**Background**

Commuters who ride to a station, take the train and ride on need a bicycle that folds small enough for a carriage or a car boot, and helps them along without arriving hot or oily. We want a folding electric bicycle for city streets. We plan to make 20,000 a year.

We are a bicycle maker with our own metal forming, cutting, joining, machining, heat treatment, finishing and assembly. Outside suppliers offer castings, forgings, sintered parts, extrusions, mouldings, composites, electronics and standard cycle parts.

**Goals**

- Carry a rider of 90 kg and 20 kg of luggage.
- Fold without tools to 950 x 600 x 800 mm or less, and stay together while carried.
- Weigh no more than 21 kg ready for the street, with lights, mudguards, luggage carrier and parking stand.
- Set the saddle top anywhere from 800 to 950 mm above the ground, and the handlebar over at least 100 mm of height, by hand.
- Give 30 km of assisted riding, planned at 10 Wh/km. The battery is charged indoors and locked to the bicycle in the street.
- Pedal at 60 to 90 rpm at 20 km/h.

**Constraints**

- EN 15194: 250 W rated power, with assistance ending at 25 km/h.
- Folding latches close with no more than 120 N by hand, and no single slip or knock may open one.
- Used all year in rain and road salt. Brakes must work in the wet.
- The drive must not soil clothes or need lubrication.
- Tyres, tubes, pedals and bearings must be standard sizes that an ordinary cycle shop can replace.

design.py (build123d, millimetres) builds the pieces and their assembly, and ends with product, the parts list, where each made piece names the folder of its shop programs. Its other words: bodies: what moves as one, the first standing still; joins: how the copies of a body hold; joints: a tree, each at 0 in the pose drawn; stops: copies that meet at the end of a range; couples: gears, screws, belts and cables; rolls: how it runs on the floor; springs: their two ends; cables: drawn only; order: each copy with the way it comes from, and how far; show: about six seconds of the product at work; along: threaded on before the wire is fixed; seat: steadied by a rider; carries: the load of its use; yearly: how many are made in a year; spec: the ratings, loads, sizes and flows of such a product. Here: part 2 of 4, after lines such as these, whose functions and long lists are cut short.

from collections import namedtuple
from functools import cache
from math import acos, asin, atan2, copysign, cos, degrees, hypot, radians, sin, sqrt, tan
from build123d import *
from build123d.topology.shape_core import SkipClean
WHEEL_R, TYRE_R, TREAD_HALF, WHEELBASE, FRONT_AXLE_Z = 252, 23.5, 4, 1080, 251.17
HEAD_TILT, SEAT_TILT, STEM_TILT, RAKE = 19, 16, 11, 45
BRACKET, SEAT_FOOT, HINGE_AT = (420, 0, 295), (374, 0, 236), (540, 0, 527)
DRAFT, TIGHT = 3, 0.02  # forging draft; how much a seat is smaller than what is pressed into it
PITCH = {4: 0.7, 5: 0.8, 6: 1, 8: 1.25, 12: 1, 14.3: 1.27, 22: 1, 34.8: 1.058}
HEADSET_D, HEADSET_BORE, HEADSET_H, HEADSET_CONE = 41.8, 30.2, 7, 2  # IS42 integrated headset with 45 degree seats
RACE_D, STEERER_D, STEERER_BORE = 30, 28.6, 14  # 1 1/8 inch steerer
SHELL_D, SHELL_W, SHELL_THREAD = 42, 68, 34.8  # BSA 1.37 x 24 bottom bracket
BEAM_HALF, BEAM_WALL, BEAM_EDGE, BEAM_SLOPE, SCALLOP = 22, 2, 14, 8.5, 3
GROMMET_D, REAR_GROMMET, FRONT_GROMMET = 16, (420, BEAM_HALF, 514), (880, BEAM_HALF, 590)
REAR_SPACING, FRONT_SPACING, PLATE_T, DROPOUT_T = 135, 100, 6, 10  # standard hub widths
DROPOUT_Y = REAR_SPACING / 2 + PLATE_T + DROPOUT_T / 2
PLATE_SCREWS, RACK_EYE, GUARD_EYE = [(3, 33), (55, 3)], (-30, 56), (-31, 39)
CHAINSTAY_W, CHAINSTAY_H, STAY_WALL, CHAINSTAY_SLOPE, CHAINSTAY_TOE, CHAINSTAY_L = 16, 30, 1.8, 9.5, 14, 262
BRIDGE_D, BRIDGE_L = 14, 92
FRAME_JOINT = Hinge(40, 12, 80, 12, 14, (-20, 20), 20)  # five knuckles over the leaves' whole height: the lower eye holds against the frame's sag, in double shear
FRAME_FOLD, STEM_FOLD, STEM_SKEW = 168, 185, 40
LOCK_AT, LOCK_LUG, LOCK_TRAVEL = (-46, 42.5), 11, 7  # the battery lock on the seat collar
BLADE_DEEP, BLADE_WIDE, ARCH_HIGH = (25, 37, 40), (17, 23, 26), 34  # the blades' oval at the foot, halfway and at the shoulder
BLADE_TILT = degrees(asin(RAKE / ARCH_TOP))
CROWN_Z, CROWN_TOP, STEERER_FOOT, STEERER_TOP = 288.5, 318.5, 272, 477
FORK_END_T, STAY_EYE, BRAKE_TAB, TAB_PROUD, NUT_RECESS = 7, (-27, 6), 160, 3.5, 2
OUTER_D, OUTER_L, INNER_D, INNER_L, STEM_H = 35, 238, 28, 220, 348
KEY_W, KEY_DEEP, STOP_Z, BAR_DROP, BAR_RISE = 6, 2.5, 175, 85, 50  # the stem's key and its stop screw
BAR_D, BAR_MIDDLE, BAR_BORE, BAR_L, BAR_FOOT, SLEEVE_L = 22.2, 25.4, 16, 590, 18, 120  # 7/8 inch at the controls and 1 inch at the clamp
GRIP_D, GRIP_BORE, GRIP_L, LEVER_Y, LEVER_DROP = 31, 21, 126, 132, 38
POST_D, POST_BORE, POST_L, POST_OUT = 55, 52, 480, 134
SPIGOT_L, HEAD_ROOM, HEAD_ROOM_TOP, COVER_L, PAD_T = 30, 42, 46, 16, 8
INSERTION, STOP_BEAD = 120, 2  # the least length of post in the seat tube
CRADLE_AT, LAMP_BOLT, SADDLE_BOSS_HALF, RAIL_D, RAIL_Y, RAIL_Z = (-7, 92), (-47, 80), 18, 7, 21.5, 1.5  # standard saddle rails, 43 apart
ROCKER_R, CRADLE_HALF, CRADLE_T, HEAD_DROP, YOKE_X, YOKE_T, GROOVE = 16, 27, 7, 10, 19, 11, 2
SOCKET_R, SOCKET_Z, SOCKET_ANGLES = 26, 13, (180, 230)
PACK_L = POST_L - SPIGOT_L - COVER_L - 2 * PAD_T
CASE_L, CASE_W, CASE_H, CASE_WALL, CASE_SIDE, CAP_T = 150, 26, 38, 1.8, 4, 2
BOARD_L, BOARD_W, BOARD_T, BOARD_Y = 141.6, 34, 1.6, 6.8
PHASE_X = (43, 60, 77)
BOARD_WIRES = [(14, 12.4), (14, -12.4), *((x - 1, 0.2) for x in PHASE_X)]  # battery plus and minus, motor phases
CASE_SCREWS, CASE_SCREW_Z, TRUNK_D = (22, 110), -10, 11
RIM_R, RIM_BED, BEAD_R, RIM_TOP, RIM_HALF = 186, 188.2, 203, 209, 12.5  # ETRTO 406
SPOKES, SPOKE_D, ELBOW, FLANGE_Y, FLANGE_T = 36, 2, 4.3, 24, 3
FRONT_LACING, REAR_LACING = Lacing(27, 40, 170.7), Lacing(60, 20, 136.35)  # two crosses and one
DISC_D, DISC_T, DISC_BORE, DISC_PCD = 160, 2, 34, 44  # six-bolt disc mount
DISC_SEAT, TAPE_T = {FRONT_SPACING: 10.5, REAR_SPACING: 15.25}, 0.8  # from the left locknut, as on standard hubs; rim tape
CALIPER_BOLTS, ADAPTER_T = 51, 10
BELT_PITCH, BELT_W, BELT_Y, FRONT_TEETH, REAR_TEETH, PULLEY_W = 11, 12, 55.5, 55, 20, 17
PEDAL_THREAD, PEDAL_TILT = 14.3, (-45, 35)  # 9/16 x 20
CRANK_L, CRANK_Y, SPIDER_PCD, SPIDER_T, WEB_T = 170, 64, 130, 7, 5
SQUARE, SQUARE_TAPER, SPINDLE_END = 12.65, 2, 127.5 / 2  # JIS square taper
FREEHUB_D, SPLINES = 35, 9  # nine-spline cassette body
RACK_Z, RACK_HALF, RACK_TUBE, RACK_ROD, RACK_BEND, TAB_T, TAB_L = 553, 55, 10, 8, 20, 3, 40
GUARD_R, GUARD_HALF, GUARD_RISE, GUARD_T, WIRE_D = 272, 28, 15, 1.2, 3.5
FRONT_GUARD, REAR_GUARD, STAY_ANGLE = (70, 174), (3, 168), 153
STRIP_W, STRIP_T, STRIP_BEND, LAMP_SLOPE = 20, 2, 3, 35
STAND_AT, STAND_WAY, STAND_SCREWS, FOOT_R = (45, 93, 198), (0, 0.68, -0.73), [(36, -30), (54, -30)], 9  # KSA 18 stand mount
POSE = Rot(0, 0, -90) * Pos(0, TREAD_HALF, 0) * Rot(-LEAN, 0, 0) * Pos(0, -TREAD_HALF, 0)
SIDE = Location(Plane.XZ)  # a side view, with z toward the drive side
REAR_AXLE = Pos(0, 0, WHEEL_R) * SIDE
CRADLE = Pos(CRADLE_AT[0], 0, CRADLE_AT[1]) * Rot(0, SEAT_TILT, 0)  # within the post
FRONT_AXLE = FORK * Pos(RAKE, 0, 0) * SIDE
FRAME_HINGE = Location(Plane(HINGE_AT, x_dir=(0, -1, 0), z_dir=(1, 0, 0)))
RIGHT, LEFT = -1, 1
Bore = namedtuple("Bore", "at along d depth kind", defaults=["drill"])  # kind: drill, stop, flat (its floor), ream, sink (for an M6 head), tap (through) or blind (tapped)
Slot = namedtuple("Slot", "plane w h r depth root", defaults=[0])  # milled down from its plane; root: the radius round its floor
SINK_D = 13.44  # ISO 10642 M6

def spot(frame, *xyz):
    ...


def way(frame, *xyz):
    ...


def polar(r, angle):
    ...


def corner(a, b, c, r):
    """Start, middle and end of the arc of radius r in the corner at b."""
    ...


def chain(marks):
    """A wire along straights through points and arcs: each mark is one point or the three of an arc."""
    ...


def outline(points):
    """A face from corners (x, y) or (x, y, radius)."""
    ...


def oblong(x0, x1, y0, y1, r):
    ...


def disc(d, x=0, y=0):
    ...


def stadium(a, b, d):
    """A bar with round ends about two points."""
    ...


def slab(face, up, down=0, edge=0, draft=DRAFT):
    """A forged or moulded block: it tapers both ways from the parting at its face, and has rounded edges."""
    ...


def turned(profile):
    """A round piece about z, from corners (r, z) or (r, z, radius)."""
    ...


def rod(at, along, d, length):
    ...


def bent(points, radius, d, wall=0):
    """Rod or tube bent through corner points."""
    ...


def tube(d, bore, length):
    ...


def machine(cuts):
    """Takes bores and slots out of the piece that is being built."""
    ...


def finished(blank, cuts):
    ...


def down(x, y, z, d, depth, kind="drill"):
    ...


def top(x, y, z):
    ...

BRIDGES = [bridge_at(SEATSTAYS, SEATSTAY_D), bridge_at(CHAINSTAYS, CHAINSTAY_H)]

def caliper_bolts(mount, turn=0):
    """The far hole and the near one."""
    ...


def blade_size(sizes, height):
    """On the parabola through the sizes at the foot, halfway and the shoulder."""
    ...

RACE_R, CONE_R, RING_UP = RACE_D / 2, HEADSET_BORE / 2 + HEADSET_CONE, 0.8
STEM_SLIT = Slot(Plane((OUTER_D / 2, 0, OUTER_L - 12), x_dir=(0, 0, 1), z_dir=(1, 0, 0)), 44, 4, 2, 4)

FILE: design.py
INNER_FOOT, KEY_FLOOR = STEM_H - BAR_FOOT - INNER_L, KEY_DEEP - INNER_D / 2
STOP_TAP = Bore((-OUTER_D / 2, 0, STOP_Z), (1, 0, 0), 4, 6, "tap")

STOP_SLOT = Slot(Plane((KEY_FLOOR, 0, STOP_Z - INNER_FOOT + (BAR_DROP - BAR_RISE) / 2), x_dir=(0, 0, 1), z_dir=(-1, 0, 0)), BAR_DROP + BAR_RISE + 4, 5, 2.5, 2.4)


def outer_stem_section():
    with BuildSketch() as s:
        Circle(OUTER_D / 2)
        Circle(INNER_D / 2 + 0.1, mode=Mode.SUBTRACT)
        add(oblong(KEY_FLOOR - 4.5, KEY_FLOOR - 0.3, -KEY_W / 2, KEY_W / 2, 0.5))
    return s.face()


def make_outer_stem():
    """Its rib keys the inner stem, whose foot stays clear of the weld."""
    with BuildPart() as p:
        extrude(Pos(0, 0, -10) * outer_stem_section(), OUTER_L + 10, dir=(0, 0, 1))
        split(bisect_by=Plane(Rot(0, -STEM_TILT, 0)))
        machine([STEM_SLIT, STOP_TAP])
    return p.part


def inner_stem_section():
    with BuildSketch() as s:
        Circle(INNER_D / 2)
        Circle(INNER_D / 2 - 2.5, mode=Mode.SUBTRACT)
        add(outline([(KEY_FLOOR - 1, -5.5), (KEY_FLOOR + 0.5, -7.5), (KEY_FLOOR + 4, -5, 2), (KEY_FLOOR + 4, 5, 2), (KEY_FLOOR + 0.5, 7.5), (KEY_FLOOR - 1, 5.5)]))
        add(oblong(KEY_FLOOR - 5, KEY_FLOOR, -KEY_W / 2 - 0.15, KEY_W / 2 + 0.15, 0.5), mode=Mode.SUBTRACT)
    return s.face()


def make_inner_stem():
    """The stop screw runs in a closed slot in the floor of its groove, so that it can't be pulled out too far."""
    with BuildPart() as p:
        extrude(inner_stem_section(), INNER_L, dir=(0, 0, 1))
        machine([STOP_SLOT])
    return p.part


def make_handlebar():
    return tube(BAR_D, BAR_BORE, BAR_L)


SLEEVE_BORE = BAR_D + 0.1
SLEEVE = [(BAR_D / 2 + 0.6, SLEEVE_L / 2), (BAR_MIDDLE / 2, SLEEVE_L / 4)]


def make_bar_sleeve():
    half = [(SLEEVE_BORE / 2, SLEEVE_L / 2), *SLEEVE]
    return turned(half + [(r, -z) for r, z in half[::-1]])


GRIP_END = 5


def make_grip():
    r = GRIP_D / 2
    ribs = [p for z in range(24, 105, 16) for p in ((r - 1.5, z - 1), (r - 2.1, z), (r - 1.5, z + 1))]
    return turned([(GRIP_BORE / 2, 0), (r, 0, 1), (r, 8, 1), (r - 1.5, 9), *ribs, (r - 1.5, GRIP_L - 11), (r, GRIP_L - 10, 1), (r, GRIP_L, 2.5),
                   (10, GRIP_L), (9, GRIP_L - 1), (4, GRIP_L - 1), (3, GRIP_L - 2), (0, GRIP_L - 2), (0, GRIP_L - GRIP_END), (GRIP_BORE / 2, GRIP_L - GRIP_END)])


# ---- Seatpost battery

COVER_SCREWS, COVER_SCREW_Z = (0, 120, 240), 5
POST_CUTS = [Bore((*polar(POST_D / 2, a), COVER_SCREW_Z - POST_L), (*polar(-1, a), 0), 4.1, 3) for a in COVER_SCREWS]


GLAND_R, MOUTH_R, MOUTH_L = POST_BORE / 2 + 0.05, POST_BORE / 2 + 0.5, 7.5  # the seal passes the screw holes in a wider mouth
POST_TICK = Slot(Plane((0, -POST_D / 2, INSERTION - POST_L), x_dir=(0, 0, 1), z_dir=(0, -1, 0)), 1, 10, 0.5, 0.3)


def make_post_tube():
    foot = [(MOUTH_R, 0), (MOUTH_R, MOUTH_L), (GLAND_R, MOUTH_L + (MOUTH_R - GLAND_R) / tan(radians(30))), (GLAND_R, COVER_L + 1), (POST_BORE / 2, COVER_L + 1)]
    return finished(turned([(POST_BORE / 2, 0), (POST_D / 2, 0), (POST_D / 2, -POST_L), *((r, z - POST_L) for r, z in foot)]), [*POST_CUTS, POST_TICK])


@cache
def post_head_forging():
    """Its bead lands on the seat collar when the post is let down."""
    r = POST_D / 2
    bead = [(r, -1 - STOP_BEAD), (r + STOP_BEAD, -1), (r + STOP_BEAD, 1.5), (r, 1.5 + STOP_BEAD)]
    table = [(at.X, at.Z, 3) for at in (spot(CRADLE, s * (CRADLE_HALF + 1), 0, -HEAD_DROP) for s in (1, -1))]
    with BuildPart() as p:
        add(Rot(0, 0, 90) * turned([(0, -40), (r, -40), *bead, (r, 64, 16), (3, 71), (0, 71)]))
        add(SIDE * slab(oblong(-40, 40, -SPIGOT_L - 2.5, 80, 3), 32, 32), mode=Mode.INTERSECT)
        add(SIDE * slab(outline([(17, 52, 4), *table, (-58, 88, 6), (-55, 70, 6), (-26, 65, 10), (-18, 52, 3)]), SADDLE_BOSS_HALF, SADDLE_BOSS_HALF, 3))
    return p.part


SPIGOT_R = POST_BORE / 2 - 0.15  # room for the epoxy, which also seals
SOCKET_FLATS = [Slot(Plane((*polar(POST_D / 2, a), SOCKET_Z), x_dir=(0, 0, 1), z_dir=(*polar(1, a), 0)), 18, 34, 7, POST_D / 2 - SOCKET_R) for a in SOCKET_ANGLES]
ROCKER_SEAT = Slot(Plane(spot(CRADLE, 0, -SADDLE_BOSS_HALF, 0), x_dir=(1, 0, 0), z_dir=(0, -1, 0)), 2 * ROCKER_R, 2 * ROCKER_R, ROCKER_R, 2 * SADDLE_BOSS_HALF)
POST_HEAD_CUTS = [ROCKER_SEAT, *SOCKET_FLATS, *(Bore((*polar(SOCKET_R, a), SOCKET_Z), (*polar(-1, a), 0), 12, 7, "tap") for a in SOCKET_ANGLES),
                  *(Bore(spot(CRADLE, x, 0, -HEAD_DROP), way(CRADLE, 0, 0, -1), 6, 15, "blind") for x in (YOKE_X, -YOKE_X)),
                  Bore((LAMP_BOLT[0], SADDLE_BOSS_HALF, LAMP_BOLT[1]), (0, -1, 0), 5.5, 2 * SADDLE_BOSS_HALF)]


def make_post_head():
    with BuildPart() as p:
        add(post_head_forging())
        add(turned([(0, -50), (40, -50), (40, 0), (SPIGOT_R, 0), (SPIGOT_R, 1 - SPIGOT_L), (SPIGOT_R - 0.6, -SPIGOT_L),
                    (HEAD_ROOM / 2, -SPIGOT_L), (HEAD_ROOM / 2, HEAD_ROOM_TOP), (0, HEAD_ROOM_TOP)]), mode=Mode.SUBTRACT)
        machine(POST_HEAD_CUTS)
    return p.part


def rail_grooves():
    return [rod((-40, y, RAIL_Z), (1, 0, 0), RAIL_D, 80) for y in (RAIL_Y, -RAIL_Y)]


CRADLE_PARTING, YOKE_PARTING = RAIL_Z - RAIL_D / 2, RAIL_Z + RAIL_D / 2
YOKE_TOP = YOKE_PARTING - GROOVE + YOKE_T


@cache
def cradle_forging():
    """It rocks in the post head; a bolt before and behind holds the saddle's tilt."""
    with BuildPart() as p:
        Cylinder(ROCKER_R, 2 * CRADLE_HALF, rotation=(90, 0, 0))
        with Locations((0, 0, CRADLE_PARTING - 1)):
            add(slab(oblong(-20, 20, -SADDLE_BOSS_HALF, SADDLE_BOSS_HALF, 1), 0, ROCKER_R), mode=Mode.INTERSECT)
        with Locations((0, 0, CRADLE_PARTING)):
            add(slab(oblong(-CRADLE_HALF, CRADLE_HALF, -CRADLE_HALF, CRADLE_HALF, 2), GROOVE, CRADLE_T - GROOVE, 2))
        add(rail_grooves(), mode=Mode.SUBTRACT)
    return p.part


CRADLE_CUTS = [down(x, 0, 0, 8, CRADLE_T) for x in (YOKE_X, -YOKE_X)]
YOKE_CUTS = [down(0, 0, YOKE_TOP, 7, YOKE_T)]


def make_saddle_cradle():
    return finished(cradle_forging(), CRADLE_CUTS)


@cache
def yoke_forging():
    with BuildPart() as p:
        add(Pos(0, 0, YOKE_PARTING) * slab(outline([(10, 0, 40), (6, CRADLE_HALF, 2), (-6, CRADLE_HALF, 2), (-10, 0, 40), (-6, -CRADLE_HALF, 2), (6, -CRADLE_HALF, 2)]), YOKE_T - GROOVE, GROOVE))
        add(rail_grooves(), mode=Mode.SUBTRACT)
    return p.part


def make_rail_yoke():
    return finished(yoke_forging(), YOKE_CUTS)


COVER_R, SEAL_Z, SEAL_W, SEAL_ROOT = 26, 10, 2.7, 24.45
COVER_HOLLOW, COVER_LEAD = (18, 10), [(COVER_R, COVER_L - 1.5), (COVER_R - 0.5, COVER_L)]
COVER_CUTS = [down(0, 0, COVER_L, 12, COVER_L - COVER_HOLLOW[1], "tap"),  # for the vent
              *(Bore((*polar(COVER_R, a), COVER_SCREW_Z), (*polar(-1, a), 0), 4, 8.5, "tap") for a in COVER_SCREWS)]


def make_post_cover():
    return finished(turned([(COVER_HOLLOW[0], 0), (COVER_R, 0), (COVER_R, SEAL_Z), (SEAL_ROOT, SEAL_Z), (SEAL_ROOT, SEAL_Z + SEAL_W), (COVER_R, SEAL_Z + SEAL_W),
                            *COVER_LEAD, (0, COVER_L), (0, COVER_HOLLOW[1]), COVER_HOLLOW]), COVER_CUTS)


def make_pack_pad():
    return tube(POST_BORE - 1, 16, PAD_T + 2)


def make_cell_pack():
    with BuildPart() as p:
        with BuildSketch():
            RectangleRounded(42.6, 42.6, 10.7)
        extrude(amount=PACK_L)
    return p.part


# ---- Controller

def case_section():
    with BuildSketch() as s:
        RectangleRounded(CASE_W, CASE_H, 3)
        add(oblong(CASE_WALL - CASE_W / 2, CASE_W / 2 - CASE_SIDE, -15.8, 15.8, 1.5), mode=Mode.SUBTRACT)
        with Locations((BOARD_Y - BOARD_T / 2, 0)):
            RectangleRounded(BOARD_T + 0.4, BOARD_W + 0.4, 0.4, mode=Mode.SUBTRACT)
    return s.face()


CASE_CUTS = [Bore((x, CASE_W / 2, CASE_SCREW_Z), (0, -1, 0), 4, CASE_SIDE, "tap") for x in CASE_SCREWS]


def make_controller_case():
    with BuildPart() as p:
        extrude(Plane.YZ * case_section(), CASE_L, dir=(1, 0, 0))
        machine(CASE_CUTS)
    return p.part


def make_case_plug():
    """A rubber end plug. It fills the board's slots too, and its hole squeezes the trunk cable."""
    with BuildPart() as p:
        add(slab(oblong(-CASE_W / 2, CASE_W / 2, -CASE_H / 2, CASE_H / 2, 3), 0, CAP_T))
        extrude(Face(case_section().inner_wires()[0].offset_2d(0.3)), 4, dir=(0, 0, 1))
        extrude(oblong(CASE_WALL + 2 - CASE_W / 2, CASE_W / 2 - CASE_SIDE - 2, -13.8, 13.8, 1), 4, mode=Mode.SUBTRACT)
        machine([down(-2, 0, 0, TRUNK_D - 1, CAP_T)])
    return p.part


def make_controller_board():
    with BuildPart() as p:
        Box(BOARD_L, BOARD_W, BOARD_T, align=(Align.MIN, Align.CENTER, Align.MIN))
        machine([down(*at, BOARD_T, 1.9, BOARD_T) for at in BOARD_WIRES])
    return p.part


def make_gap_filler():
    """Between the thick wall of the case and the vias under the transistors."""
    with BuildPart() as p:
        with BuildSketch():
            add(oblong(PHASE_X[0] - 7, PHASE_X[-1] + 7, -13, 13, 3))
        extrude(amount=BOARD_Y + CASE_SIDE - CASE_W / 2)
    return p.part


# ---- Wheels, drawn in side view about their axle

def rim_section():
    """A double wall, as (r, z)."""
    both = lambda half: half + [(r, -z) for r, z in half[::-1]]
    outer = both([(RIM_R, 4), (187.2, 6), (194, 11.2), (198, RIM_HALF), (RIM_TOP, RIM_HALF), (RIM_TOP, 10), (BEAD_R, 10), (BEAD_R, 6.5), (200.5, 4.5)])
    return outline(outer) - outline(both([(RIM_BED, 4.4), (196, 10.3), (201.3, 10.8), (201.3, 7.2), (198.8, 5.2)]))


def spoke_line(lacing, k):
    """Spoke k: the centre of its flange hole, its elbow, its seat in the rim, and the way from its elbow to its head."""
    side, lead, angle = (1, -1)[k % 2], (-1, 1)[k // 2 % 2], k * 360 / SPOKES
    hole = Vector(*polar(lacing.circle, angle + lead * lacing.swing), side * FLANGE_Y)
    seat, leg = Vector(*polar(RIM_BED, angle)), Vector(0, 0, -side * lead)
    elbow = hole - leg * ELBOW
    for _ in range(3):
        along = (seat - elbow).normalized()
        leg = (leg - along * leg.dot(along)).normalized()
        elbow = hole - leg * ELBOW
    return hole, elbow, seat, leg

def spoke_at(lacing, k):
    _, elbow, seat, leg = spoke_line(lacing, k)
    return Location(Plane(elbow, x_dir=seat - elbow, z_dir=leg - (seat - elbow).normalized() * leg.dot((seat - elbow).normalized())))


VALVE_ANGLE = 85


def rim_cuts(lacing):
    cuts = [Bore((*polar(RIM_TOP, VALVE_ANGLE), 0), (*polar(-1, VALVE_ANGLE), 0), 8.5, 25)]
    for k in range(SPOKES):
        place = spoke_at(lacing, k) * Pos(lacing.length, 0, 0)
        cuts += [Bore(spot(place, 18, 0, 0), way(place, -1, 0, 0), 7.5, 12, "stop"), Bore(spot(place, 3, 0, 0), way(place, -1, 0, 0), 4.4, 8)]
    return cuts


def make_rim(lacing):
    """Its butt-welded joint is dressed flush and isn't drawn"""
    return finished(Solid.revolve(Plane.XZ * rim_section(), 360, Axis.Z), rim_cuts(lacing))


def make_rim_tape():
    half = [(200.5, 4.5), (BEAD_R, 6.5), (BEAD_R, 9.8), (BEAD_R + TAPE_T, 9.8), (BEAD_R + TAPE_T, 6.1), (200.5 + TAPE_T, 4.1)]
    return finished(turned(half + [(r, -z) for r, z in half[::-1]]), rim_cuts(FRONT_LACING)[:1])


def make_spoke(lacing):
    """With its nipple; the elbow is drawn as a mitre"""
    reach, mitre = ELBOW + FLANGE_T / 2 + 0.45, Plane((0, 0, 0), z_dir=(1, 0, -1))
    with BuildPart() as p:
        extrude(Plane.YZ.offset(-1) * disc(SPOKE_D), lacing.length)
        split(bisect_by=mitre)
        mirror(about=mitre)
        split(bisect_by=Plane.XY.offset(reach), keep=Keep.BOTTOM)
        add([rod((0, 0, reach), (0, 0, 1), 4, 1.2), rod((lacing.length, 0, 0), (-1, 0, 0), 4, 12), rod((lacing.length, 0, 0), (1, 0, 0), 6.4, 2.2)])
    return p.part

def make_tyre():
    """With its inner tube and valve; drawn solid, without the air"""
    middle = WHEEL_R - TYRE_R
    on = lambda angle, r=TYRE_R: Vector(polar(r, angle)) + Vector(middle, 0)
    marks = [(Vector(BEAD_R + TAPE_T, 10),), (Vector(RIM_TOP, 10),), (Vector(RIM_TOP, 13),), (on(124),), (on(112), on(90), on(68)), (on(62),), (on(40),),
             (on(19),), (on(17, 22),), (on(12, 22),), (Vector(WHEEL_R, TREAD_HALF),)]
    other = [tuple(Vector(v.X, -v.Y) for v in m[::-1]) for m in marks[::-1]]
    groove = Solid.make_box(6, 4, 15, Plane((-3, -2, -7.5)))
    tread = [Rot(0, 0, 6 * k) * Pos(middle, 0, 0) * Rot(0, -s * 41, 0) * Pos(TYRE_R, 0, 0) * Rot(s * 30, 0, 0) * groove for k in range(60) for s in (1, -1)]
    with SkipClean():
        ring = Solid.revolve(Plane.XZ * Face(chain([*marks, *other, marks[0]])), 360, Axis.Z)
        return ring + rod((*polar(212, VALVE_ANGLE), 0), (*polar(-1, VALVE_ANGLE), 0), 8, 44) - tread


DISC_BOLTS = [polar(DISC_PCD / 2, a) for a in range(0, 360, 60)]


def disc_face():
    window = outline([(*polar(r, a), radius) for r, a, radius in ((30, 0, 3), (31, 38, 4), (63, 88, 3), (66, 64, 40), (63, 38, 3))])
    with BuildSketch() as s:
        Circle(DISC_D / 2)
        Circle(DISC_BORE / 2, mode=Mode.SUBTRACT)
        with Locations(DISC_BOLTS):
            Circle(2.65, mode=Mode.SUBTRACT)
        with PolarLocations(0, 6):
            add(window, mode=Mode.SUBTRACT)
        with Locations([polar(74.5 - 2 * (k % 2), 10 * k) for k in range(36)]):
            Circle(2.25, mode=Mode.SUBTRACT)
    return s.face()


@cache
def make_brake_disc():
    with BuildPart() as p:
        extrude(disc_face(), DISC_T / 2, both=True)
    return p.part


def disc_z(spacing):
    return DISC_SEAT[spacing] - DISC_T / 2 - spacing / 2


def hub_shell(profile, lacing, spacing):
    holes = [down(*spoke_line(lacing, k)[0] + Vector(0, 0, FLANGE_T / 2), 3, FLANGE_T) for k in range(SPOKES)]
    return finished(turned(profile), holes + [Bore((*at, disc_z(spacing) + DISC_T / 2), (0, 0, 1), 5, 10) for at in DISC_BOLTS])


def flange(r_in, r_out, z):
    return [(r_in, z - FLANGE_T / 2), (r_out, z - FLANGE_T / 2), (r_out, z + FLANGE_T / 2), (r_in, z + FLANGE_T / 2)]


def disc_boss(spacing):
    seat = disc_z(spacing) + DISC_T / 2
    return [(DISC_BORE / 2 - 0.1, seat - 2.2), (DISC_BORE / 2 - 0.1, seat), (27, seat)]


def make_front_hub():
    return hub_shell([(5.1, -40), (10.5, -40), *disc_boss(FRONT_SPACING), (27, -31), (19, -31), *flange(19, 32, -FLANGE_Y), (14, -12, 10), (14, 12, 10),
                      *flange(19, 32, FLANGE_Y), (18, 40, 2), (5.1, 40)], FRONT_LACING, FRONT_SPACING)


def make_front_axle():
    half = [(0, 70), (5, 70), (5, FRONT_SPACING / 2), (10, FRONT_SPACING / 2), (10, 40.1), (5, 40.1)]
    return turned(half + [(r, -z) for r, z in half[::-1]])


PULLEY_Z = CRANK_Y - PULLEY_W


def splines(d, play=0):
    """The narrow key spline is drawn like the others"""
    with BuildSketch() as s:
        Circle(d / 2 - 1.5 + play)
        with PolarLocations(d / 2 - 2, SPLINES):
            RectangleRounded(3.4 + 2 * play, 5 + 2 * play, 0.5)
    return s.face()


def make_motor_shell():
    ribs = [corner for z in (-12, 0, 12) for corner in ((54, z - 2), (55, z - 1), (55, z + 1), (54, z + 2))]
    with BuildPart() as p:
        add(hub_shell([(8.6, -57.5), *disc_boss(REAR_SPACING), (27, -40), (54, -35, 6), *flange(54, 65, -FLANGE_Y), *ribs, *flange(54, 65, FLANGE_Y), (54, 35, 6),
                       (22, 40), (22, PULLEY_Z), (15, PULLEY_Z), (15, 66.4), (8.6, 66.4)], REAR_LACING, REAR_SPACING))
        extrude(Pos(0, 0, PULLEY_Z) * (splines(FREEHUB_D) - disc(28)), PULLEY_W - 0.5)
    return p.part


def make_motor_axle():
    end = REAR_SPACING / 2
    with BuildPart() as p:
        add(turned([(0, -89), (6, -89), (6, -end), (11, -end), (11, -57.6), (8.5, -57.6), (8.5, 66.5), (11, 66.5), (11, end), (6, end), (6, 89), (0, 89)]))
        with Locations([(x, 0, z) for x in (-7, 7) for z in (-end - 15, end + 15)]):
            Box(4, 14, 30, mode=Mode.SUBTRACT)
    return p.part


@cache
def make_spoke_reflector():
    """Its spoke runs along x through the clip."""
    with BuildPart() as p:
        add(Pos(0, 0, -5.5) * slab(outline([(-8, -55, 3), (9, -55, 3), (19, 0, 160), (9, 55, 3), (-8, 55, 3), (-14, 0, 260)]), 2, 2, 1))
        add(rod((0, 0, -5), (0, 0, 1), 7, 7.5))
        add(rod((-10, 0, 0), (1, 0, 0), SPOKE_D, 20), mode=Mode.SUBTRACT)
        Box(20, 1.6, 4, align=(Align.CENTER, Align.CENTER, Align.MIN), mode=Mode.SUBTRACT)
    return p.part


def reflector_at(lacing, k):
    _, elbow, seat, _ = spoke_line(lacing, k)
    along = (seat - elbow).normalized()
    out = Vector(0, 0, 1) - along * along.Z
    return Location(Plane(seat - along * 50, x_dir=along, z_dir=out))


# ---- Drive

def pulley_r(teeth):
    return teeth * BELT_PITCH / radians(360) - 0.8


def tooth_gaps(teeth, taper):
    with PolarLocations(pulley_r(teeth) - 1.1, teeth):
        add(Pos(0, 0, 2) * (Solid.make_cone(3.3, 3.3 + taper, PULLEY_W - 2) if taper else Solid.make_cylinder(3.3, PULLEY_W - 2)), mode=Mode.SUBTRACT)


SPIDER = range(36, 360, 72)
WEB_Z = PULLEY_W - WEB_T


def make_front_pulley():
    r = pulley_r(FRONT_TEETH)
    with BuildPart() as p:
        add(turned([(r - 6.5, 0), (r + 4.4, 0), (r + 4.5, 2), (r + 0.1, 2), (r - 0.1, PULLEY_W), (r - 12, PULLEY_W), (r - 12.3, WEB_Z), (r - 7.1, WEB_Z, 1)]))
        with PolarLocations(0, 5, SPIDER[0]):
            add(Pos(0, 0, WEB_Z) * slab(outline([(57, -9, 6), (74, -9, 12), (82, -24), (86, -20), (86, 20), (82, 24), (74, 9, 12), (57, 9, 6)]), WEB_T))
            add(Solid.make_cone(3.2, 3.45, WEB_T, Plane((SPIDER_PCD / 2, 0, WEB_Z))), mode=Mode.SUBTRACT)
        tooth_gaps(FRONT_TEETH, 0.3)
    return p.part


def make_rear_pulley():
    """Its flange lies outboard and the front pulley's inboard, so that they guide the belt between them."""
    r = pulley_r(REAR_TEETH)
    with BuildPart() as p:
        add(turned([(0, 0), (r + 4, 0), (r + 4, 2), (r, 2), (r, PULLEY_W), (0, PULLEY_W)]))
        extrude(splines(FREEHUB_D, 0.05), PULLEY_W, mode=Mode.SUBTRACT)
        tooth_gaps(REAR_TEETH, 0)
    return p.part


def make_belt():
    """From the rear pulley along x to the front one. The teeth that lie in the pulleys aren't drawn"""
    small, large, span = pulley_r(REAR_TEETH), pulley_r(FRONT_TEETH), (Vector(BRACKET) - REAR_AXLE.position).length
    slope = degrees(asin((large - small) / span))

    def loop(out):
        arc = lambda x, r, angles: tuple(Vector(polar(r + out, a)) + Vector(x, 0) for a in angles)
        rear, front = arc(0, small, (90 + slope, 180, 270 - slope)), arc(span, large, (-90 - slope, 0, 90 + slope))
        return chain([rear, front, rear[:1]])
    with BuildPart() as p:
        with BuildSketch():
            add(Face(loop(2.2), [loop(0)]))
            with Locations([Rot(0, 0, s * slope) * Pos(k * BELT_PITCH, s * (small - 1)) for s in (1, -1) for k in range(2, 36)]):
                Circle(2.9)
        extrude(amount=BELT_W / 2, both=True)
    return p.part


CRANK_PARTING, CRANK_BOSS, CRANK_EYE, BOLT_SEAT = 4, 14, 17, 2
PULLER = down(0, 0, CRANK_BOSS + 1, 22, 11)  # M22 x 1 for a crank puller, ISO 6695


@cache
def crank_forging(side):
    """z runs outward from the face that the pulley lies on."""
    with BuildPart() as p:
        with Locations((0, 0, CRANK_PARTING)):
            add(slab(outline([(0, -16), (CRANK_L, -11), (CRANK_L, 11), (0, 16)]), CRANK_BOSS - CRANK_PARTING, 2.5, 2.4, 5))
            add(slab(disc(36), CRANK_BOSS - CRANK_PARTING + 1, CRANK_BOSS + CRANK_PARTING, 2))
            add(slab(disc(28, CRANK_L), CRANK_EYE - CRANK_PARTING, 3, 2))
        if side == RIGHT:
            with Locations((0, 0, CRANK_PARTING)), PolarLocations(0, 5, SPIDER[0]):
                add(slab(outline([(8, -11), (73, -8, 7), (73, 8, 7), (8, 11)]), SPIDER_T - CRANK_PARTING, CRANK_PARTING, 1.5))
    return p.part


def crank_cuts(side):
    core = PULLER.d - PITCH[PULLER.d]
    return [Slot(top(*PULLER.at), core, core, core / 2, CRANK_BOSS + 1 - BOLT_SEAT), down(0, 0, BOLT_SEAT, 12, CRANK_BOSS + BOLT_SEAT),
            down(CRANK_L, 0, CRANK_EYE, PEDAL_THREAD, CRANK_EYE, "tap"),
            *(down(*polar(SPIDER_PCD / 2, a), SPIDER_T, 6.6, SPIDER_T) for a in SPIDER if side == RIGHT)]


def square_at(z):
    """Across the flats of the spindle, at a height in the crank."""
    return SQUARE + 2 * (SPINDLE_END - CRANK_Y - z) * tan(radians(SQUARE_TAPER))


def square_taper(first, last, less=0):
    return Solid.make_loft([Pos(0, 0, z) * RectangleRounded(square_at(z) - less, square_at(z) - less, 2).wire() for z in (first, last)], ruled=True)


def make_crank(side):
    hole = square_taper(-CRANK_BOSS, BOLT_SEAT, TIGHT)
    with BuildPart() as p:
        add(crank_forging(side))
        machine([*crank_cuts(side), PULLER])
        add(hole, mode=Mode.SUBTRACT)
    return p.part


SHOULDER = CRANK_Y - CRANK_BOSS - 3


def make_spindle():
    end = Pos(0, 0, CRANK_Y) * square_taper(SHOULDER - CRANK_Y, SPINDLE_END - CRANK_Y)
    with BuildPart() as p:
        Cylinder(10, 2 * SHOULDER)
        add([end, Rot(0, 180, 0) * end])
        machine([Bore((0, 0, s * SPINDLE_END), (0, 0, -s), 8, 18) for s in (1, -1)])
    return p.part


def make_bracket_cup():
    end = SHELL_W / 2
    return turned([(10.05, 0), (16, 0), (16, end - 13), (SHELL_THREAD / 2, end - 13), (SHELL_THREAD / 2, end), (20, end), (20, end + 3), (14, end + 3), (14, SHOULDER), (10.05, SHOULDER)])


def make_crank_bolt():
    with BuildPart() as p:
        add(turned([(0, -15), (4, -15), (4, 0), (9.5, 0), (9.5, 10, 2), (0, 10)]))
        with BuildSketch(Plane.XY.offset(10)):
            RegularPolygon(4, 6, major_radius=False)
        extrude(amount=-6, mode=Mode.SUBTRACT)
    return p.part


def make_pedal_spindle():
    with BuildPart() as p:
        add(turned([(0, -14), (PEDAL_THREAD / 2, -14), (PEDAL_THREAD / 2, 0), (9, 0), (9, 11.8), (5, 11.8), (5, 100.2), (7, 100.2), (7, 102), (0, 102)]))
        with Locations((9.5, 0, 6.5), (-9.5, 0, 6.5)):
            Box(4, 20, 7, mode=Mode.SUBTRACT)
    return p.part


@cache
def make_pedal():
    with BuildPart() as p:
        with BuildSketch(Plane.XZ):
            add(outline([(-14, 12), (14, 12), (35, 22, 5), (35, 100, 7), (-35, 100, 7), (-35, 22, 5)]))
            with Locations([(x, z) for x in (-18, 18) for z in (60, 84)]):
                RectangleRounded(18, 20, 3, mode=Mode.SUBTRACT)
        extrude(amount=10, both=True)
        with Locations([(x, 0, z) for x in (-31.5, 31.5) for z in range(28, 96, 13)]):
            Box(5, 24, 5)
        with Locations([(0, y, z) for y in (-10, 10) for z in (26, 34, 42)]):
            Box(40, 3, 3, mode=Mode.SUBTRACT)
        machine([down(0, 0, 100, 10.1, 88)])
    return p.part


def make_pedal_reflector():
    return Solid.make_box(1.5, 10, 50, Plane((35, -5, 35)))


# ---- Rack

LEG_Y, LEG_Z = DROPOUT_Y, RACK_Z - RACK_TUBE
RACK_FOOT, REAR_LEG_TOP, FRONT_LEG_X = Vector(RACK_EYE[0], 0, WHEEL_R + RACK_EYE[1]), Vector(-133, 0, LEG_Z), 104
UP_THE_LEG = Location(Plane(RACK_FOOT, x_dir=REAR_LEG_TOP - RACK_FOOT, z_dir=(0, -1, 0)))
STRUT_Y, STRUT_Z = BRIDGE_L / 2 - RACK_ROD / 2, LEG_Z - RACK_TUBE / 2 - RACK_ROD / 2
STRUT_KNEE = Vector(180, 0, 474)
UP_THE_STRUT = Location(Plane(BRIDGES[0].position, x_dir=STRUT_KNEE - BRIDGES[0].position, z_dir=(0, -1, 0)))


def across(half, y):
    """A hoop from the right side over the top to the left, from its corners in side view."""
    return [(x, -y, z) for x, _, z in half] + [(x, y, z) for x, _, z in half[::-1]]


LOOP_HALF = [(-178, 0.2, RACK_Z), (-178, RACK_HALF, RACK_Z), (118, RACK_HALF, RACK_Z), (178, RACK_HALF - 6, RACK_Z + 11)]
RACK_LOOP = LOOP_HALF + [(x, -y, z) for x, y, z in LOOP_HALF[::-1]]
REAR_LEG = across([spot(UP_THE_LEG, 14, 0, 0), REAR_LEG_TOP], LEG_Y)
FRONT_LEG = across([spot(UP_THE_LEG, 30, -RACK_TUBE, 0), spot(UP_THE_LEG, 64, -RACK_TUBE, 0), (FRONT_LEG_X, 0, LEG_Z)], LEG_Y)
RACK_DECK = across([(FRONT_LEG_X + 8, 0, RACK_Z - 1), (-164, 0, RACK_Z - 1)], RACK_BEND)
SIDE_RAIL = [(96, 0, 524), (16, 0, 534), (-160, 0, 484), (-182, 0, 436), (-156, 0, 402), (-62, 0, 384)]
RACK_STRUT = [(FRONT_LEG_X - 10, 0, STRUT_Z), (156, 0, STRUT_Z), (186, 0, 500), STRUT_KNEE, spot(UP_THE_STRUT, 14, 0, 0)]
STRUT_BEND = 12


def make_rack_tube(path):
    return bent(path, RACK_BEND, RACK_TUBE, 1.5)


def make_rack_rod(path, radius=RACK_BEND):
    return bent(path, radius, RACK_ROD)


def rack_tab_face():
    return oblong(-6.5, TAB_L - 8, -6.5, 6.5, 6.4) - disc(5.5)


def make_rack_tab():
    with BuildPart() as p:
        extrude(rack_tab_face(), TAB_T)
    return p.part


# ---- Mudguards, drawn in side view about their axle

GUARD_ARC = (GUARD_HALF ** 2 + GUARD_RISE ** 2) / (2 * GUARD_RISE)
CLIP_STEP, WIRE_R = 8, GUARD_R + WIRE_D / 2
CLIP_ANGLE = STAY_ANGLE - degrees(asin(CLIP_STEP / WIRE_R))
BRIDGE_ANGLES = [degrees(atan2(b.position.Z - WHEEL_R, b.position.X)) for b in BRIDGES]


def guard_section():
    half = degrees(asin(GUARD_HALF / GUARD_ARC))
    arc = lambda r, s: tuple(Vector(polar(r, s * a)) + Vector(GUARD_R - GUARD_ARC, 0) for a in (-half, 0, half))
    return Face(chain([arc(GUARD_ARC, 1), arc(GUARD_ARC - GUARD_T, -1), arc(GUARD_ARC, 1)[:1]]))


def guard_cuts(holes):
    return [Bore((*polar(GUARD_R, a), 0), (*polar(-1, a), 0), d, 3) for a, d in holes]


FRONT_GUARD_CUTS = guard_cuts([(90, 4.1), (CLIP_ANGLE, 4.1)])
REAR_GUARD_CUTS = guard_cuts([(CLIP_ANGLE, 4.1), *((a, 5.5) for a in BRIDGE_ANGLES)])


def make_guard(angles, cuts):
    """The ends are cut square"""
    with SkipClean():
        return Solid.revolve(Rot(0, 0, angles[0]) * (Plane.XZ * guard_section()), angles[1] - angles[0], Axis.Z) - [rod(*c[:4]) for c in cuts]


EYE_R = 4.4


def guard_stay_path(eye, half_width):
    """From a hook round one eye's screw, over the mudguard, to the other."""
    crown, z = Vector(polar(WIRE_R, STAY_ANGLE)), half_width + WIRE_D / 2
    out = (crown - Vector(eye)).normalized()
    side = Vector(-out.Y, out.X) * EYE_R
    at = lambda point, along, z: point + out * along + Vector(0, 0, z)
    half = [at(Vector(eye) - side, 7, z), at(Vector(eye) - side, -EYE_R, z), at(Vector(eye) + side, -EYE_R, z), at(Vector(eye) + side, 75, z), at(crown, -16, 33), at(crown, 0, 16)]
    return half + [Vector(v.X, v.Y, -v.Z) for v in half[::-1]]


FRONT_STAY = guard_stay_path(STAY_EYE, FRONT_SPACING / 2 + FORK_END_T)
REAR_STAY = guard_stay_path(GUARD_EYE, DROPOUT_Y + DROPOUT_T / 2)


def make_guard_stay(path):
    return bent(path, EYE_R, WIRE_D)


def make_stay_clip():
    """On the crown of a mudguard: z is radial, and the rivet passes through its origin."""
    wire = (CLIP_STEP, sqrt(WIRE_R ** 2 - CLIP_STEP ** 2) - GUARD_R)
    with BuildPart() as p:
        with BuildSketch(Plane.XZ):
            add(outline([(-5, 0), (wire[0] + 2.75, 0), (wire[0] + 2.75, 4.4, 2.6), (wire[0] - 2.75, 4.4, 2.6), (wire[0] - 2.75, 1), (-5, 1)]))
            with Locations(wire):
                Circle(WIRE_D / 2, mode=Mode.SUBTRACT)
                Rectangle(WIRE_D, 3, align=(Align.CENTER, Align.MAX), mode=Mode.SUBTRACT)
        extrude(amount=6, both=True)
        machine([down(0, 0, 1, 4.1, 1)])
    return p.part


def on_guard(angle, r=GUARD_R):
    return Location(Plane((*polar(r, angle), 0), x_dir=(*polar(1, angle + 90), 0), z_dir=(*polar(1, angle), 0)))


def sag(head_d):
    """How far a head stands off the hollow side of a mudguard."""
    return head_d ** 2 / 8 / (GUARD_ARC - GUARD_T)


# One strip on the crown bolt carries the front mudguard below and the headlamp above. Its corners are (x, z) in the fork.
ARCH_FACE = hypot(BLADE_DEEP[2] * cos(radians(BLADE_TILT)), ARCH_HIGH * sin(radians(BLADE_TILT))) / 2
STRIP_X, STRIP_FOOT, STRIP_KNEE, STRIP_ARM = ARCH_FACE + 0.1 + STRIP_T / 2, GUARD_R + STRIP_T / 2, 302, 47
STRIP = [Vector(RAKE + 9, STRIP_FOOT), Vector(STRIP_X, STRIP_FOOT), Vector(STRIP_X, STRIP_KNEE), Vector(STRIP_X, STRIP_KNEE) + Vector(polar(STRIP_ARM, LAMP_SLOPE))]
LAMP_FOOT = Pos(STRIP[3].X, 0, STRIP[3].Y) * Rot(0, -LAMP_SLOPE, 0) * Pos(-9, 0, STRIP_T / 2)


def make_lamp_bracket():
    with BuildPart() as p:
        path = Plane.XZ * chain([STRIP[:1], *(corner(*STRIP[k:k + 3], STRIP_BEND + STRIP_T / 2) for k in (0, 1)), STRIP[3:]])
        with BuildSketch(Plane.YZ.offset(STRIP[0].X)), Locations((0, STRIP_FOOT)):
            Rectangle(STRIP_W, STRIP_T)
        sweep(path=path)
        machine([down(RAKE, 0, STRIP_FOOT + 2, 4.2, 4), Bore((STRIP_X + 2, 0, CROWN_Z), (-1, 0, 0), 6.6, 4), Bore(LAMP_FOOT.position, way(LAMP_FOOT, 0, 0, -1), 5.5, STRIP_T)])
    return p.part


# ---- Bought units

LAMP = Pos(62, 0, 353) * Rot(0, 90 + HEAD_TILT - 6, 0)


def make_headlamp():
    with BuildPart() as p:
        add(LAMP * turned([(0, -27), (13, -27, 5), (16, 12), (20.5, 19), (20.5, 21), (19.5, 21.5), (20.5, 22), (20.5, 28, 1), (18, 28), (18, 24), (0, 24)]))
        add(rod(LAMP_FOOT.position, way(LAMP_FOOT, 0, 0, 1), 14, 24))
        add(Solid.make_box(6, 10, 30, Plane((72, -5, 310))))
        machine([Bore(LAMP_FOOT.position, way(LAMP_FOOT, 0, 0, 1), 5, 12)])
    return p.part


def make_headlamp_lens():
    with BuildPart() as p:
        add(turned([(0, 24), (18, 24), (18, 29, 2), (0, 30)]))
        with Locations((8, 0, 25.5), (-8, 0, 25.5)):
            Sphere(7, 0, align=(Align.CENTER, Align.CENTER, Align.MIN))
    return p.part


def make_front_reflector():
    return Plane((80, 0, 305), x_dir=(0, 1, 0), z_dir=(1, 0, 0)) * slab(oblong(-13, 13, -17, 17, 4), 3, 2, 1)


TAIL_LENS = Plane((-137.5, 0, 83), x_dir=(0, 1, 0), z_dir=(-23, 0, 8))

def make_tail_lamp():
    """In the post's coordinates; its two ears straddle the beak of the post head."""
    x, z = LAMP_BOLT
    with BuildPart() as p:
        add(SIDE * slab(outline([(-20, 40, 3), (-20, 60, 3), (-62, 67, 10), (-135, 95, 6), (-143, 72, 6), (-105, 52, 20)]), 21, 21, 3))
        split(bisect_by=TAIL_LENS, keep=Keep.BOTTOM)
        for s in (1, -1):
            extrude(Plane.XZ.offset(s * SADDLE_BOSS_HALF) * outline([(x - 14, 58), (x + 10, 58), (x + 7, z + 7, 6), (x - 7, z + 7, 6)]), 5, dir=(0, -s, 0))
        with Locations([(rib, y, 54 - 0.25 * (rib + 50)) for rib in range(-105, -64, 10) for y in (-21, 21)]):
            Box(4, 4, 12, mode=Mode.SUBTRACT)
        Cylinder(POST_D / 2, 300, mode=Mode.SUBTRACT)
        machine([Bore((x, -23, z), (0, 1, 0), 5.5, 46)])
    return p.part


def make_tail_lens():
    return TAIL_LENS * slab(oblong(-19, 19, -9, 9, 4), 5, 0, 2)


def make_socket():
    return turned([(0, -6), (6, -6), (6, 0), (8, 0), (8, 3), (6.5, 3), (6.5, 9, 2), (0, 9)])


SADDLE_ROWS = [(-134, 22, 61, 49), (-128, 52, 63, 35), (-106, 74, 61, 23), (-69, 78, 57, 18), (-29, 58, 55, 20), (11, 35, 56, 27),
               (51, 25, 59, 36), (91, 22, 61, 40), (118, 18, 57, 40), (130, 8, 50, 42)]  # x, half width, top, lower edge

def make_saddle():
    """About the cradle."""
    def section(x, half, crest, edge):
        left, right, high = (x, half, edge), (x, -half, edge), edge + (crest - edge) * 4 / 3
        return Wire([Edge.make_bezier(left, (x, half, high), (x, -half, high), right), Edge.make_bezier(right, (x, 0, (crest + edge) / 2), left)])
    with BuildPart() as p:
        add(Solid.make_loft([section(*row) for row in SADDLE_ROWS]))
        for s in (1, -1):
            add(bent([(-98, s * 34, 45), (-58, s * RAIL_Y, RAIL_Z), (52, s * RAIL_Y, RAIL_Z), (98, s * 7, 53)], 25, RAIL_D))
    return p.part


BLADE_PIVOT, BLADE_SWING, CABLE_X = (23, 0, 0), 25, 58  # long pull, as mechanical discs need


def bar_ring(d, width):
    return Location(Plane.XZ) * Pos(0, 0, -width / 2) * tube(d, BAR_D, width)


BAND_X, BAND_LUG, DISPLAY_BAND = -16.5, 6, Rot(0, -90, 0)  # the bands of the brake levers and the display


def bar_band(d, width):
    """A screw draws its slit shut."""
    with BuildPart() as p:
        add([bar_ring(d, width), slab(oblong(BAND_X - 4.5, -12, -5, 5, 2), BAND_LUG, BAND_LUG)])
        extrude(oblong(BAND_X - 5, 0, -width, width, 1), 0.75, both=True, mode=Mode.SUBTRACT)
        machine([down(BAND_X, 0, d / 2, 7.4, d / 2 - BAND_LUG), down(BAND_X, 0, BAND_LUG, 4.3, BAND_LUG), down(BAND_X, 0, 0, 4, d / 2)])
    return p.part


@cache
def make_lever_body():
    """On the handlebar, with y toward the grip."""
    with BuildPart() as p:
        add([bar_band(31, 14), slab(outline([(12, -7), (44, -22, 4), (64, -22, 4), (64, -6, 4), (32, 7, 4), (12, 7)]), 8, 8, 2), rod((CABLE_X, -21, 0), (0, -1, 0), 9, 22)])
        extrude(oblong(16, 72, -12, 12, 1), 3.6, both=True, mode=Mode.SUBTRACT)
        add(rod((BLADE_PIVOT[0], 0, -4), (0, 0, 1), 5, 8))
    return p.part


@cache
def make_lever_blade():
    with BuildPart() as p:
        add(slab(outline([(18, -5, 4), (62, -5, 4), (70, 25, 30), (77, 114, 2), (71, 114, 2), (61, 26, 20), (18, 5, 4)]), 3.5, 3.5, 1.5))
        with Locations((74, 116)):
            Sphere(6)
        machine([down(BLADE_PIVOT[0], 0, 4, 5.1, 8)])
    return p.part


def make_throttle():
    with BuildPart() as p:
        add([bar_ring(40, 22), slab(oblong(-46, -16, -2, 11, 3), 3, 3, 1)])
        fillet([e for e in p.edges().filter_by(GeomType.CIRCLE) if abs(e.radius - 20) < 0.01 and e.center().Y < -10], 2)
    return p.part


def make_display():
    with BuildPart() as p:
        add(DISPLAY_BAND * bar_band(30, 36))
        add(Pos(0, 0, 26) * slab(oblong(-22, 22, -36, 36, 6), 8, 12, 2, 8))
    return p.part


def make_display_glass():
    return Pos(0, 0, 34) * slab(oblong(-16, 16, -30, 30, 3), 0.6)


PAD_AT = (DISC_D / 2 - 7, 0, 0)


def adapter_holes(mount):
    return [Bore((*at, -mount.face - disc_z(mount.spacing)), (0, 0, 1), 6, ADAPTER_T) for at in caliper_bolts(mount, mount.pads)]


def make_caliper(mount):
    """About the axle and the middle of the disc, with the adapter that lies on the mount."""
    (far, near), face = caliper_bolts(mount, mount.pads), adapter_holes(mount)[0].at[2]
    with BuildPart() as p:
        add(rod((PAD_AT[0], 0, -20), (0, 0, 1), 28, 31))
        extrude(Pos(0, 0, -11) * oblong(78, 97, -16, 16, 6), 22)
        for ends in ((near, far), (far, (88, -8)), (near, PAD_AT[:2])):
            extrude(Pos(0, 0, face) * stadium(*ends, 13), ADAPTER_T, dir=(0, 0, 1))
        add([rod((92, -12, -8), (16, -20, -14), 8, 26), rod((PAD_AT[0], 0, -24.2), (0, 0, 1), 8, 5), rod((PAD_AT[0], 0, -26), (0, 0, 1), 12, 1.8)])
        Cylinder(DISC_D / 2 + 2, DISC_T + 0.6, mode=Mode.SUBTRACT)
        machine(adapter_holes(mount))
    return p.part


def make_caliper_arm():
    return Pos(0, 0, -24.1) * finished(slab(outline([(62, -11, 9), (112, -5, 4), (112, 5, 4), (62, 11, 9)]), 4), [down(PAD_AT[0], 0, 4, 8.1, 4)])


STAND = Location(Plane(STAND_AT, x_dir=STAND_WAY, z_dir=Vector(STAND_WAY).cross(Vector(-1, 0.08, 0))))
STAND_L = (spot(POSE * STAND, 0, 0, 6).Z - FOOT_R) / -way(POSE * STAND, 1, 0, 0).Z
PLATE_Y = REAR_SPACING / 2 + PLATE_T


def make_stand_bracket():
    with BuildPart() as p:
        extrude(Plane.XZ.offset(-PLATE_Y) * outline([(25, 230, 6), (25, 212, 6), (35, 182, 8), (55, 182, 8), (65, 212, 6), (65, 230, 6)]), 10, dir=(0, 1, 0))
        add(STAND * turned([(0, -12), (11, -12), (11, 0), (4, 0), (4, 12.2), (7, 12.2), (7, 14), (0, 14)]))
        machine([Bore((x, PLATE_Y, WHEEL_R + z), (0, 1, 0), 6.6, 10) for x, z in STAND_SCREWS])
    return p.part


def make_stand_leg():
    with BuildPart() as p:
        add([Pos(0, 0, 0.1) * tube(22, 8.1, 12), Solid.make_cone(5.9, 6.5, STAND_L - 8, Plane((8, 0, 6), z_dir=(1, 0, 0)))])
        with Locations((STAND_L, 0, 6)):
            Sphere(FOOT_R)
    return p.part


HINGE_PIN, STRIKER_T, KEEPER_T = spot(FRAME_HINGE, -FRAME_JOINT.pin, 0, 0), 4, 3  # the keeper of the folded halves
STRIKER = FRONT_AXLE * Pos(*STAY_EYE, -FRONT_SPACING / 2 - FORK_END_T - WIRE_D) * Rot(180, 0, 0)
POT = Pos(HINGE_PIN) * Rot(0, 0, FRAME_FOLD) * Pos(-HINGE_PIN) * STRIKER * Pos(0, 0, STRIKER_T)


def make_striker():
    """It takes the place of the left mudguard stay's screw."""
    with BuildPart() as p:
        with BuildSketch():
            RegularPolygon(12, 6, major_radius=False)
        extrude(amount=STRIKER_T)
        add(rod((0, 0, 0), (0, 0, -1), 5, 10))
    return p.part


def make_keeper_magnet():
    """Under the stand's screws; its pot swivels to lie flat on the striker."""
    neck, face = spot(POT, 0, 0, 6), PLATE_Y + 10
    with BuildPart() as p:
        extrude(Plane.XZ.offset(-face) * stadium(*((x, WHEEL_R + z) for x, z in STAND_SCREWS), 14), KEEPER_T, dir=(0, 1, 0))
        extrude(Plane.XZ.offset(-face - 0.5) * stadium((neck.X, WHEEL_R + STAND_SCREWS[0][1]), (neck.X, neck.Z), 13), KEEPER_T - 0.5, dir=(0, 1, 0))
        add([rod(neck, (0, -1, 0), 10, neck.Y - face - 1), POT * turned([(0, 0), (12.5, 0), (12.5, 8, 2), (0, 8)])])
        machine([Bore((x, face, WHEEL_R + z), (0, 1, 0), 6.6, KEEPER_T) for x, z in STAND_SCREWS])
    return p.part


def make_grommet():
    r = GROMMET_D / 2
    return turned([(r - 2, 1.5), (r + 2, 1.5), (r + 2, 0), (r, 0), (r, -BEAM_WALL), (r + 2, -BEAM_WALL), (r + 2, -BEAM_WALL - 1.5), (r - 2, -BEAM_WALL - 1.5)])


RACEWAY = [(19, 0), (19, 2.5), (17, 4.5), (17, HEADSET_H)]  # the balls bear at 45 degrees


def make_headset_outer_ring():
    r = HEADSET_D / 2
    return turned([(r, 0), (r, HEADSET_H - HEADSET_CONE), (r - HEADSET_CONE, HEADSET_H), *((x + 0.05, z) for x, z in RACEWAY[::-1])])


def make_headset_inner_ring():
    return turned([(CONE_R, 0), *RACEWAY, (HEADSET_BORE / 2, HEADSET_H), (HEADSET_BORE / 2, HEADSET_CONE)])


def make_compression_ring():
    with BuildPart() as p:
        add(turned([(STEERER_D / 2, -2.4), (CONE_R - 2.4, -2.4), (CONE_R + 0.4, 0.4), (CONE_R + 0.4, RING_UP), (STEERER_D / 2, RING_UP)]))
        with Locations((-STEERER_D / 2, 0)):
            Box(10, 2, 10, mode=Mode.SUBTRACT)
    return p.part


def make_lock_body():
    with BuildPart() as p:
        add(turned([(3.05, -LOCK_LUG), (6, -LOCK_LUG), (6, 0), (8, 0), (8, 16, 1), (0, 16), (0, LOCK_TRAVEL - 2), (3.05, LOCK_TRAVEL - 2)]))
        with Locations((0, 0, 16)):
            Box(7, 1.5, 16, mode=Mode.SUBTRACT)
    return p.part


def make_lock_bolt():
    """Shot, it lies over the tip of the seat clamp's lever."""
    return rod((0, 0, -2), (0, 0, -1), 6, 18)


def make_vent():
    with BuildPart() as p:
        with BuildSketch():
            RegularPolygon(8, 6, major_radius=False)
        extrude(amount=6)
        add(Pos(0, 0, -6) * tube(12, 8, 6))
    return p.part


def make_cable_guide():
    """Its screw passes through the origin, and the lead runs along x in its tunnel."""
    with BuildPart() as p:
        add(slab(oblong(-8, 24, -6, 10, 5), 0, 2))
        add(slab(oblong(6, 24, -3, 9, 3), 0, 7, 2))
        machine([down(0, 0, 0, 3.8, 2), Bore((0, 4.5, -4), (1, 0, 0), 3.2, 30)])
    return p.part


def make_cable_tie(member, cables):
    """Round the section of a tube and of the cables on it."""
    with BuildPart() as p:
        with BuildSketch():
            add([member, cables])
            offset(amount=1)
            add([member, cables], mode=Mode.SUBTRACT)
        extrude(amount=2, both=True)
    return p.part


def make_stay_tie():
    return make_cable_tie(oblong(-CHAINSTAY_W / 2, CHAINSTAY_W / 2, -CHAINSTAY_H / 2, CHAINSTAY_H / 2, 6), oblong(-6, 6, 8, CHAINSTAY_H / 2 + 6, 3))


TIE_HEIGHT = 225
TIE_WIDE, TIE_DEEP = (blade_size(sizes, TIE_HEIGHT + 2) for sizes in (BLADE_WIDE, BLADE_DEEP))


def make_blade_tie():
    return make_cable_tie(Face(Wire.make_ellipse(TIE_WIDE / 2, TIE_DEEP / 2)), oblong(0, TIE_WIDE / 2 + 5, -2.6, 2.6, 2.5))


STRAP_HEIGHT, STRAP_W, STRAP_T = 140, 15, 3


def make_stem_strap():
    """Its end hooks on its button: round the right blade alone, or round the folded handlebar too."""
    wide, deep = (blade_size(sizes, STRAP_HEIGHT + STRAP_W / 2) / 2 for sizes in (BLADE_WIDE, BLADE_DEEP))
    with BuildPart() as p:
        extrude(Face(Wire.make_ellipse(wide + STRAP_T, deep + STRAP_T), [Wire.make_ellipse(wide, deep)]), STRAP_W / 2, both=True)
        add(rod((-wide - 1, 0, 0), (-1, 0, 0), 8, 6))
    return p.part


# ---- Standard parts

@cache
def make_screw(d, length, button=False, sides=6):
    head, height = ({4: 7.6, 5: 9.5, 6: 10.5}[d], 0.55 * d) if button else ({4: 7, 5: 8.5, 6: 10}[d], d)
    with BuildPart() as p:
        add(turned([(0, -length), (d / 2, -length), (d / 2, 0), (head / 2, 0), *([(head / 2, 0.08 * d), (0.4 * d, height)] if button else [(head / 2, height, 0.5)]), (0, height)]))
        with BuildSketch(Plane.XY.offset(height)):
            RegularPolygon((0.3 if button else 0.4) * d * sides / 6, sides, major_radius=False)
            if sides != 6:
                Circle(0.1 * d, mode=Mode.SUBTRACT)  # the pin of a security socket
        extrude(amount=-0.5 * height, mode=Mode.SUBTRACT)
    return p.part


@cache
def make_nut(d, flats, height, dome=0):
    with BuildPart() as p:
        with BuildSketch():
            RegularPolygon(flats / 2, 6, major_radius=False)
        extrude(amount=height)
        if dome:
            add(turned([(0, height), (8.5, height), (8.5, dome, 8), (0, dome)]))
        machine([Bore((0, 0, 0), (0, 0, 1), d, 0.6 * dome or height)])
    return p.part


def make_sunk_screw(length):
    with BuildPart() as p:
        add(turned([(0, -length), (3, -length), (3, 3 - SINK_D / 2), (SINK_D / 2, 0), (0, 0)]))
        with BuildSketch():
            RegularPolygon(2, 6, major_radius=False)
        extrude(amount=-2.5, mode=Mode.SUBTRACT)
    return p.part


def make_hex_bolt(d, length, flats, height):
    with BuildPart() as p:
        with BuildSketch():
            RegularPolygon(flats / 2, 6, major_radius=False)
        extrude(amount=height)
        add(rod((0, 0, 0), (0, 0, -1), d, length))
    return p.part
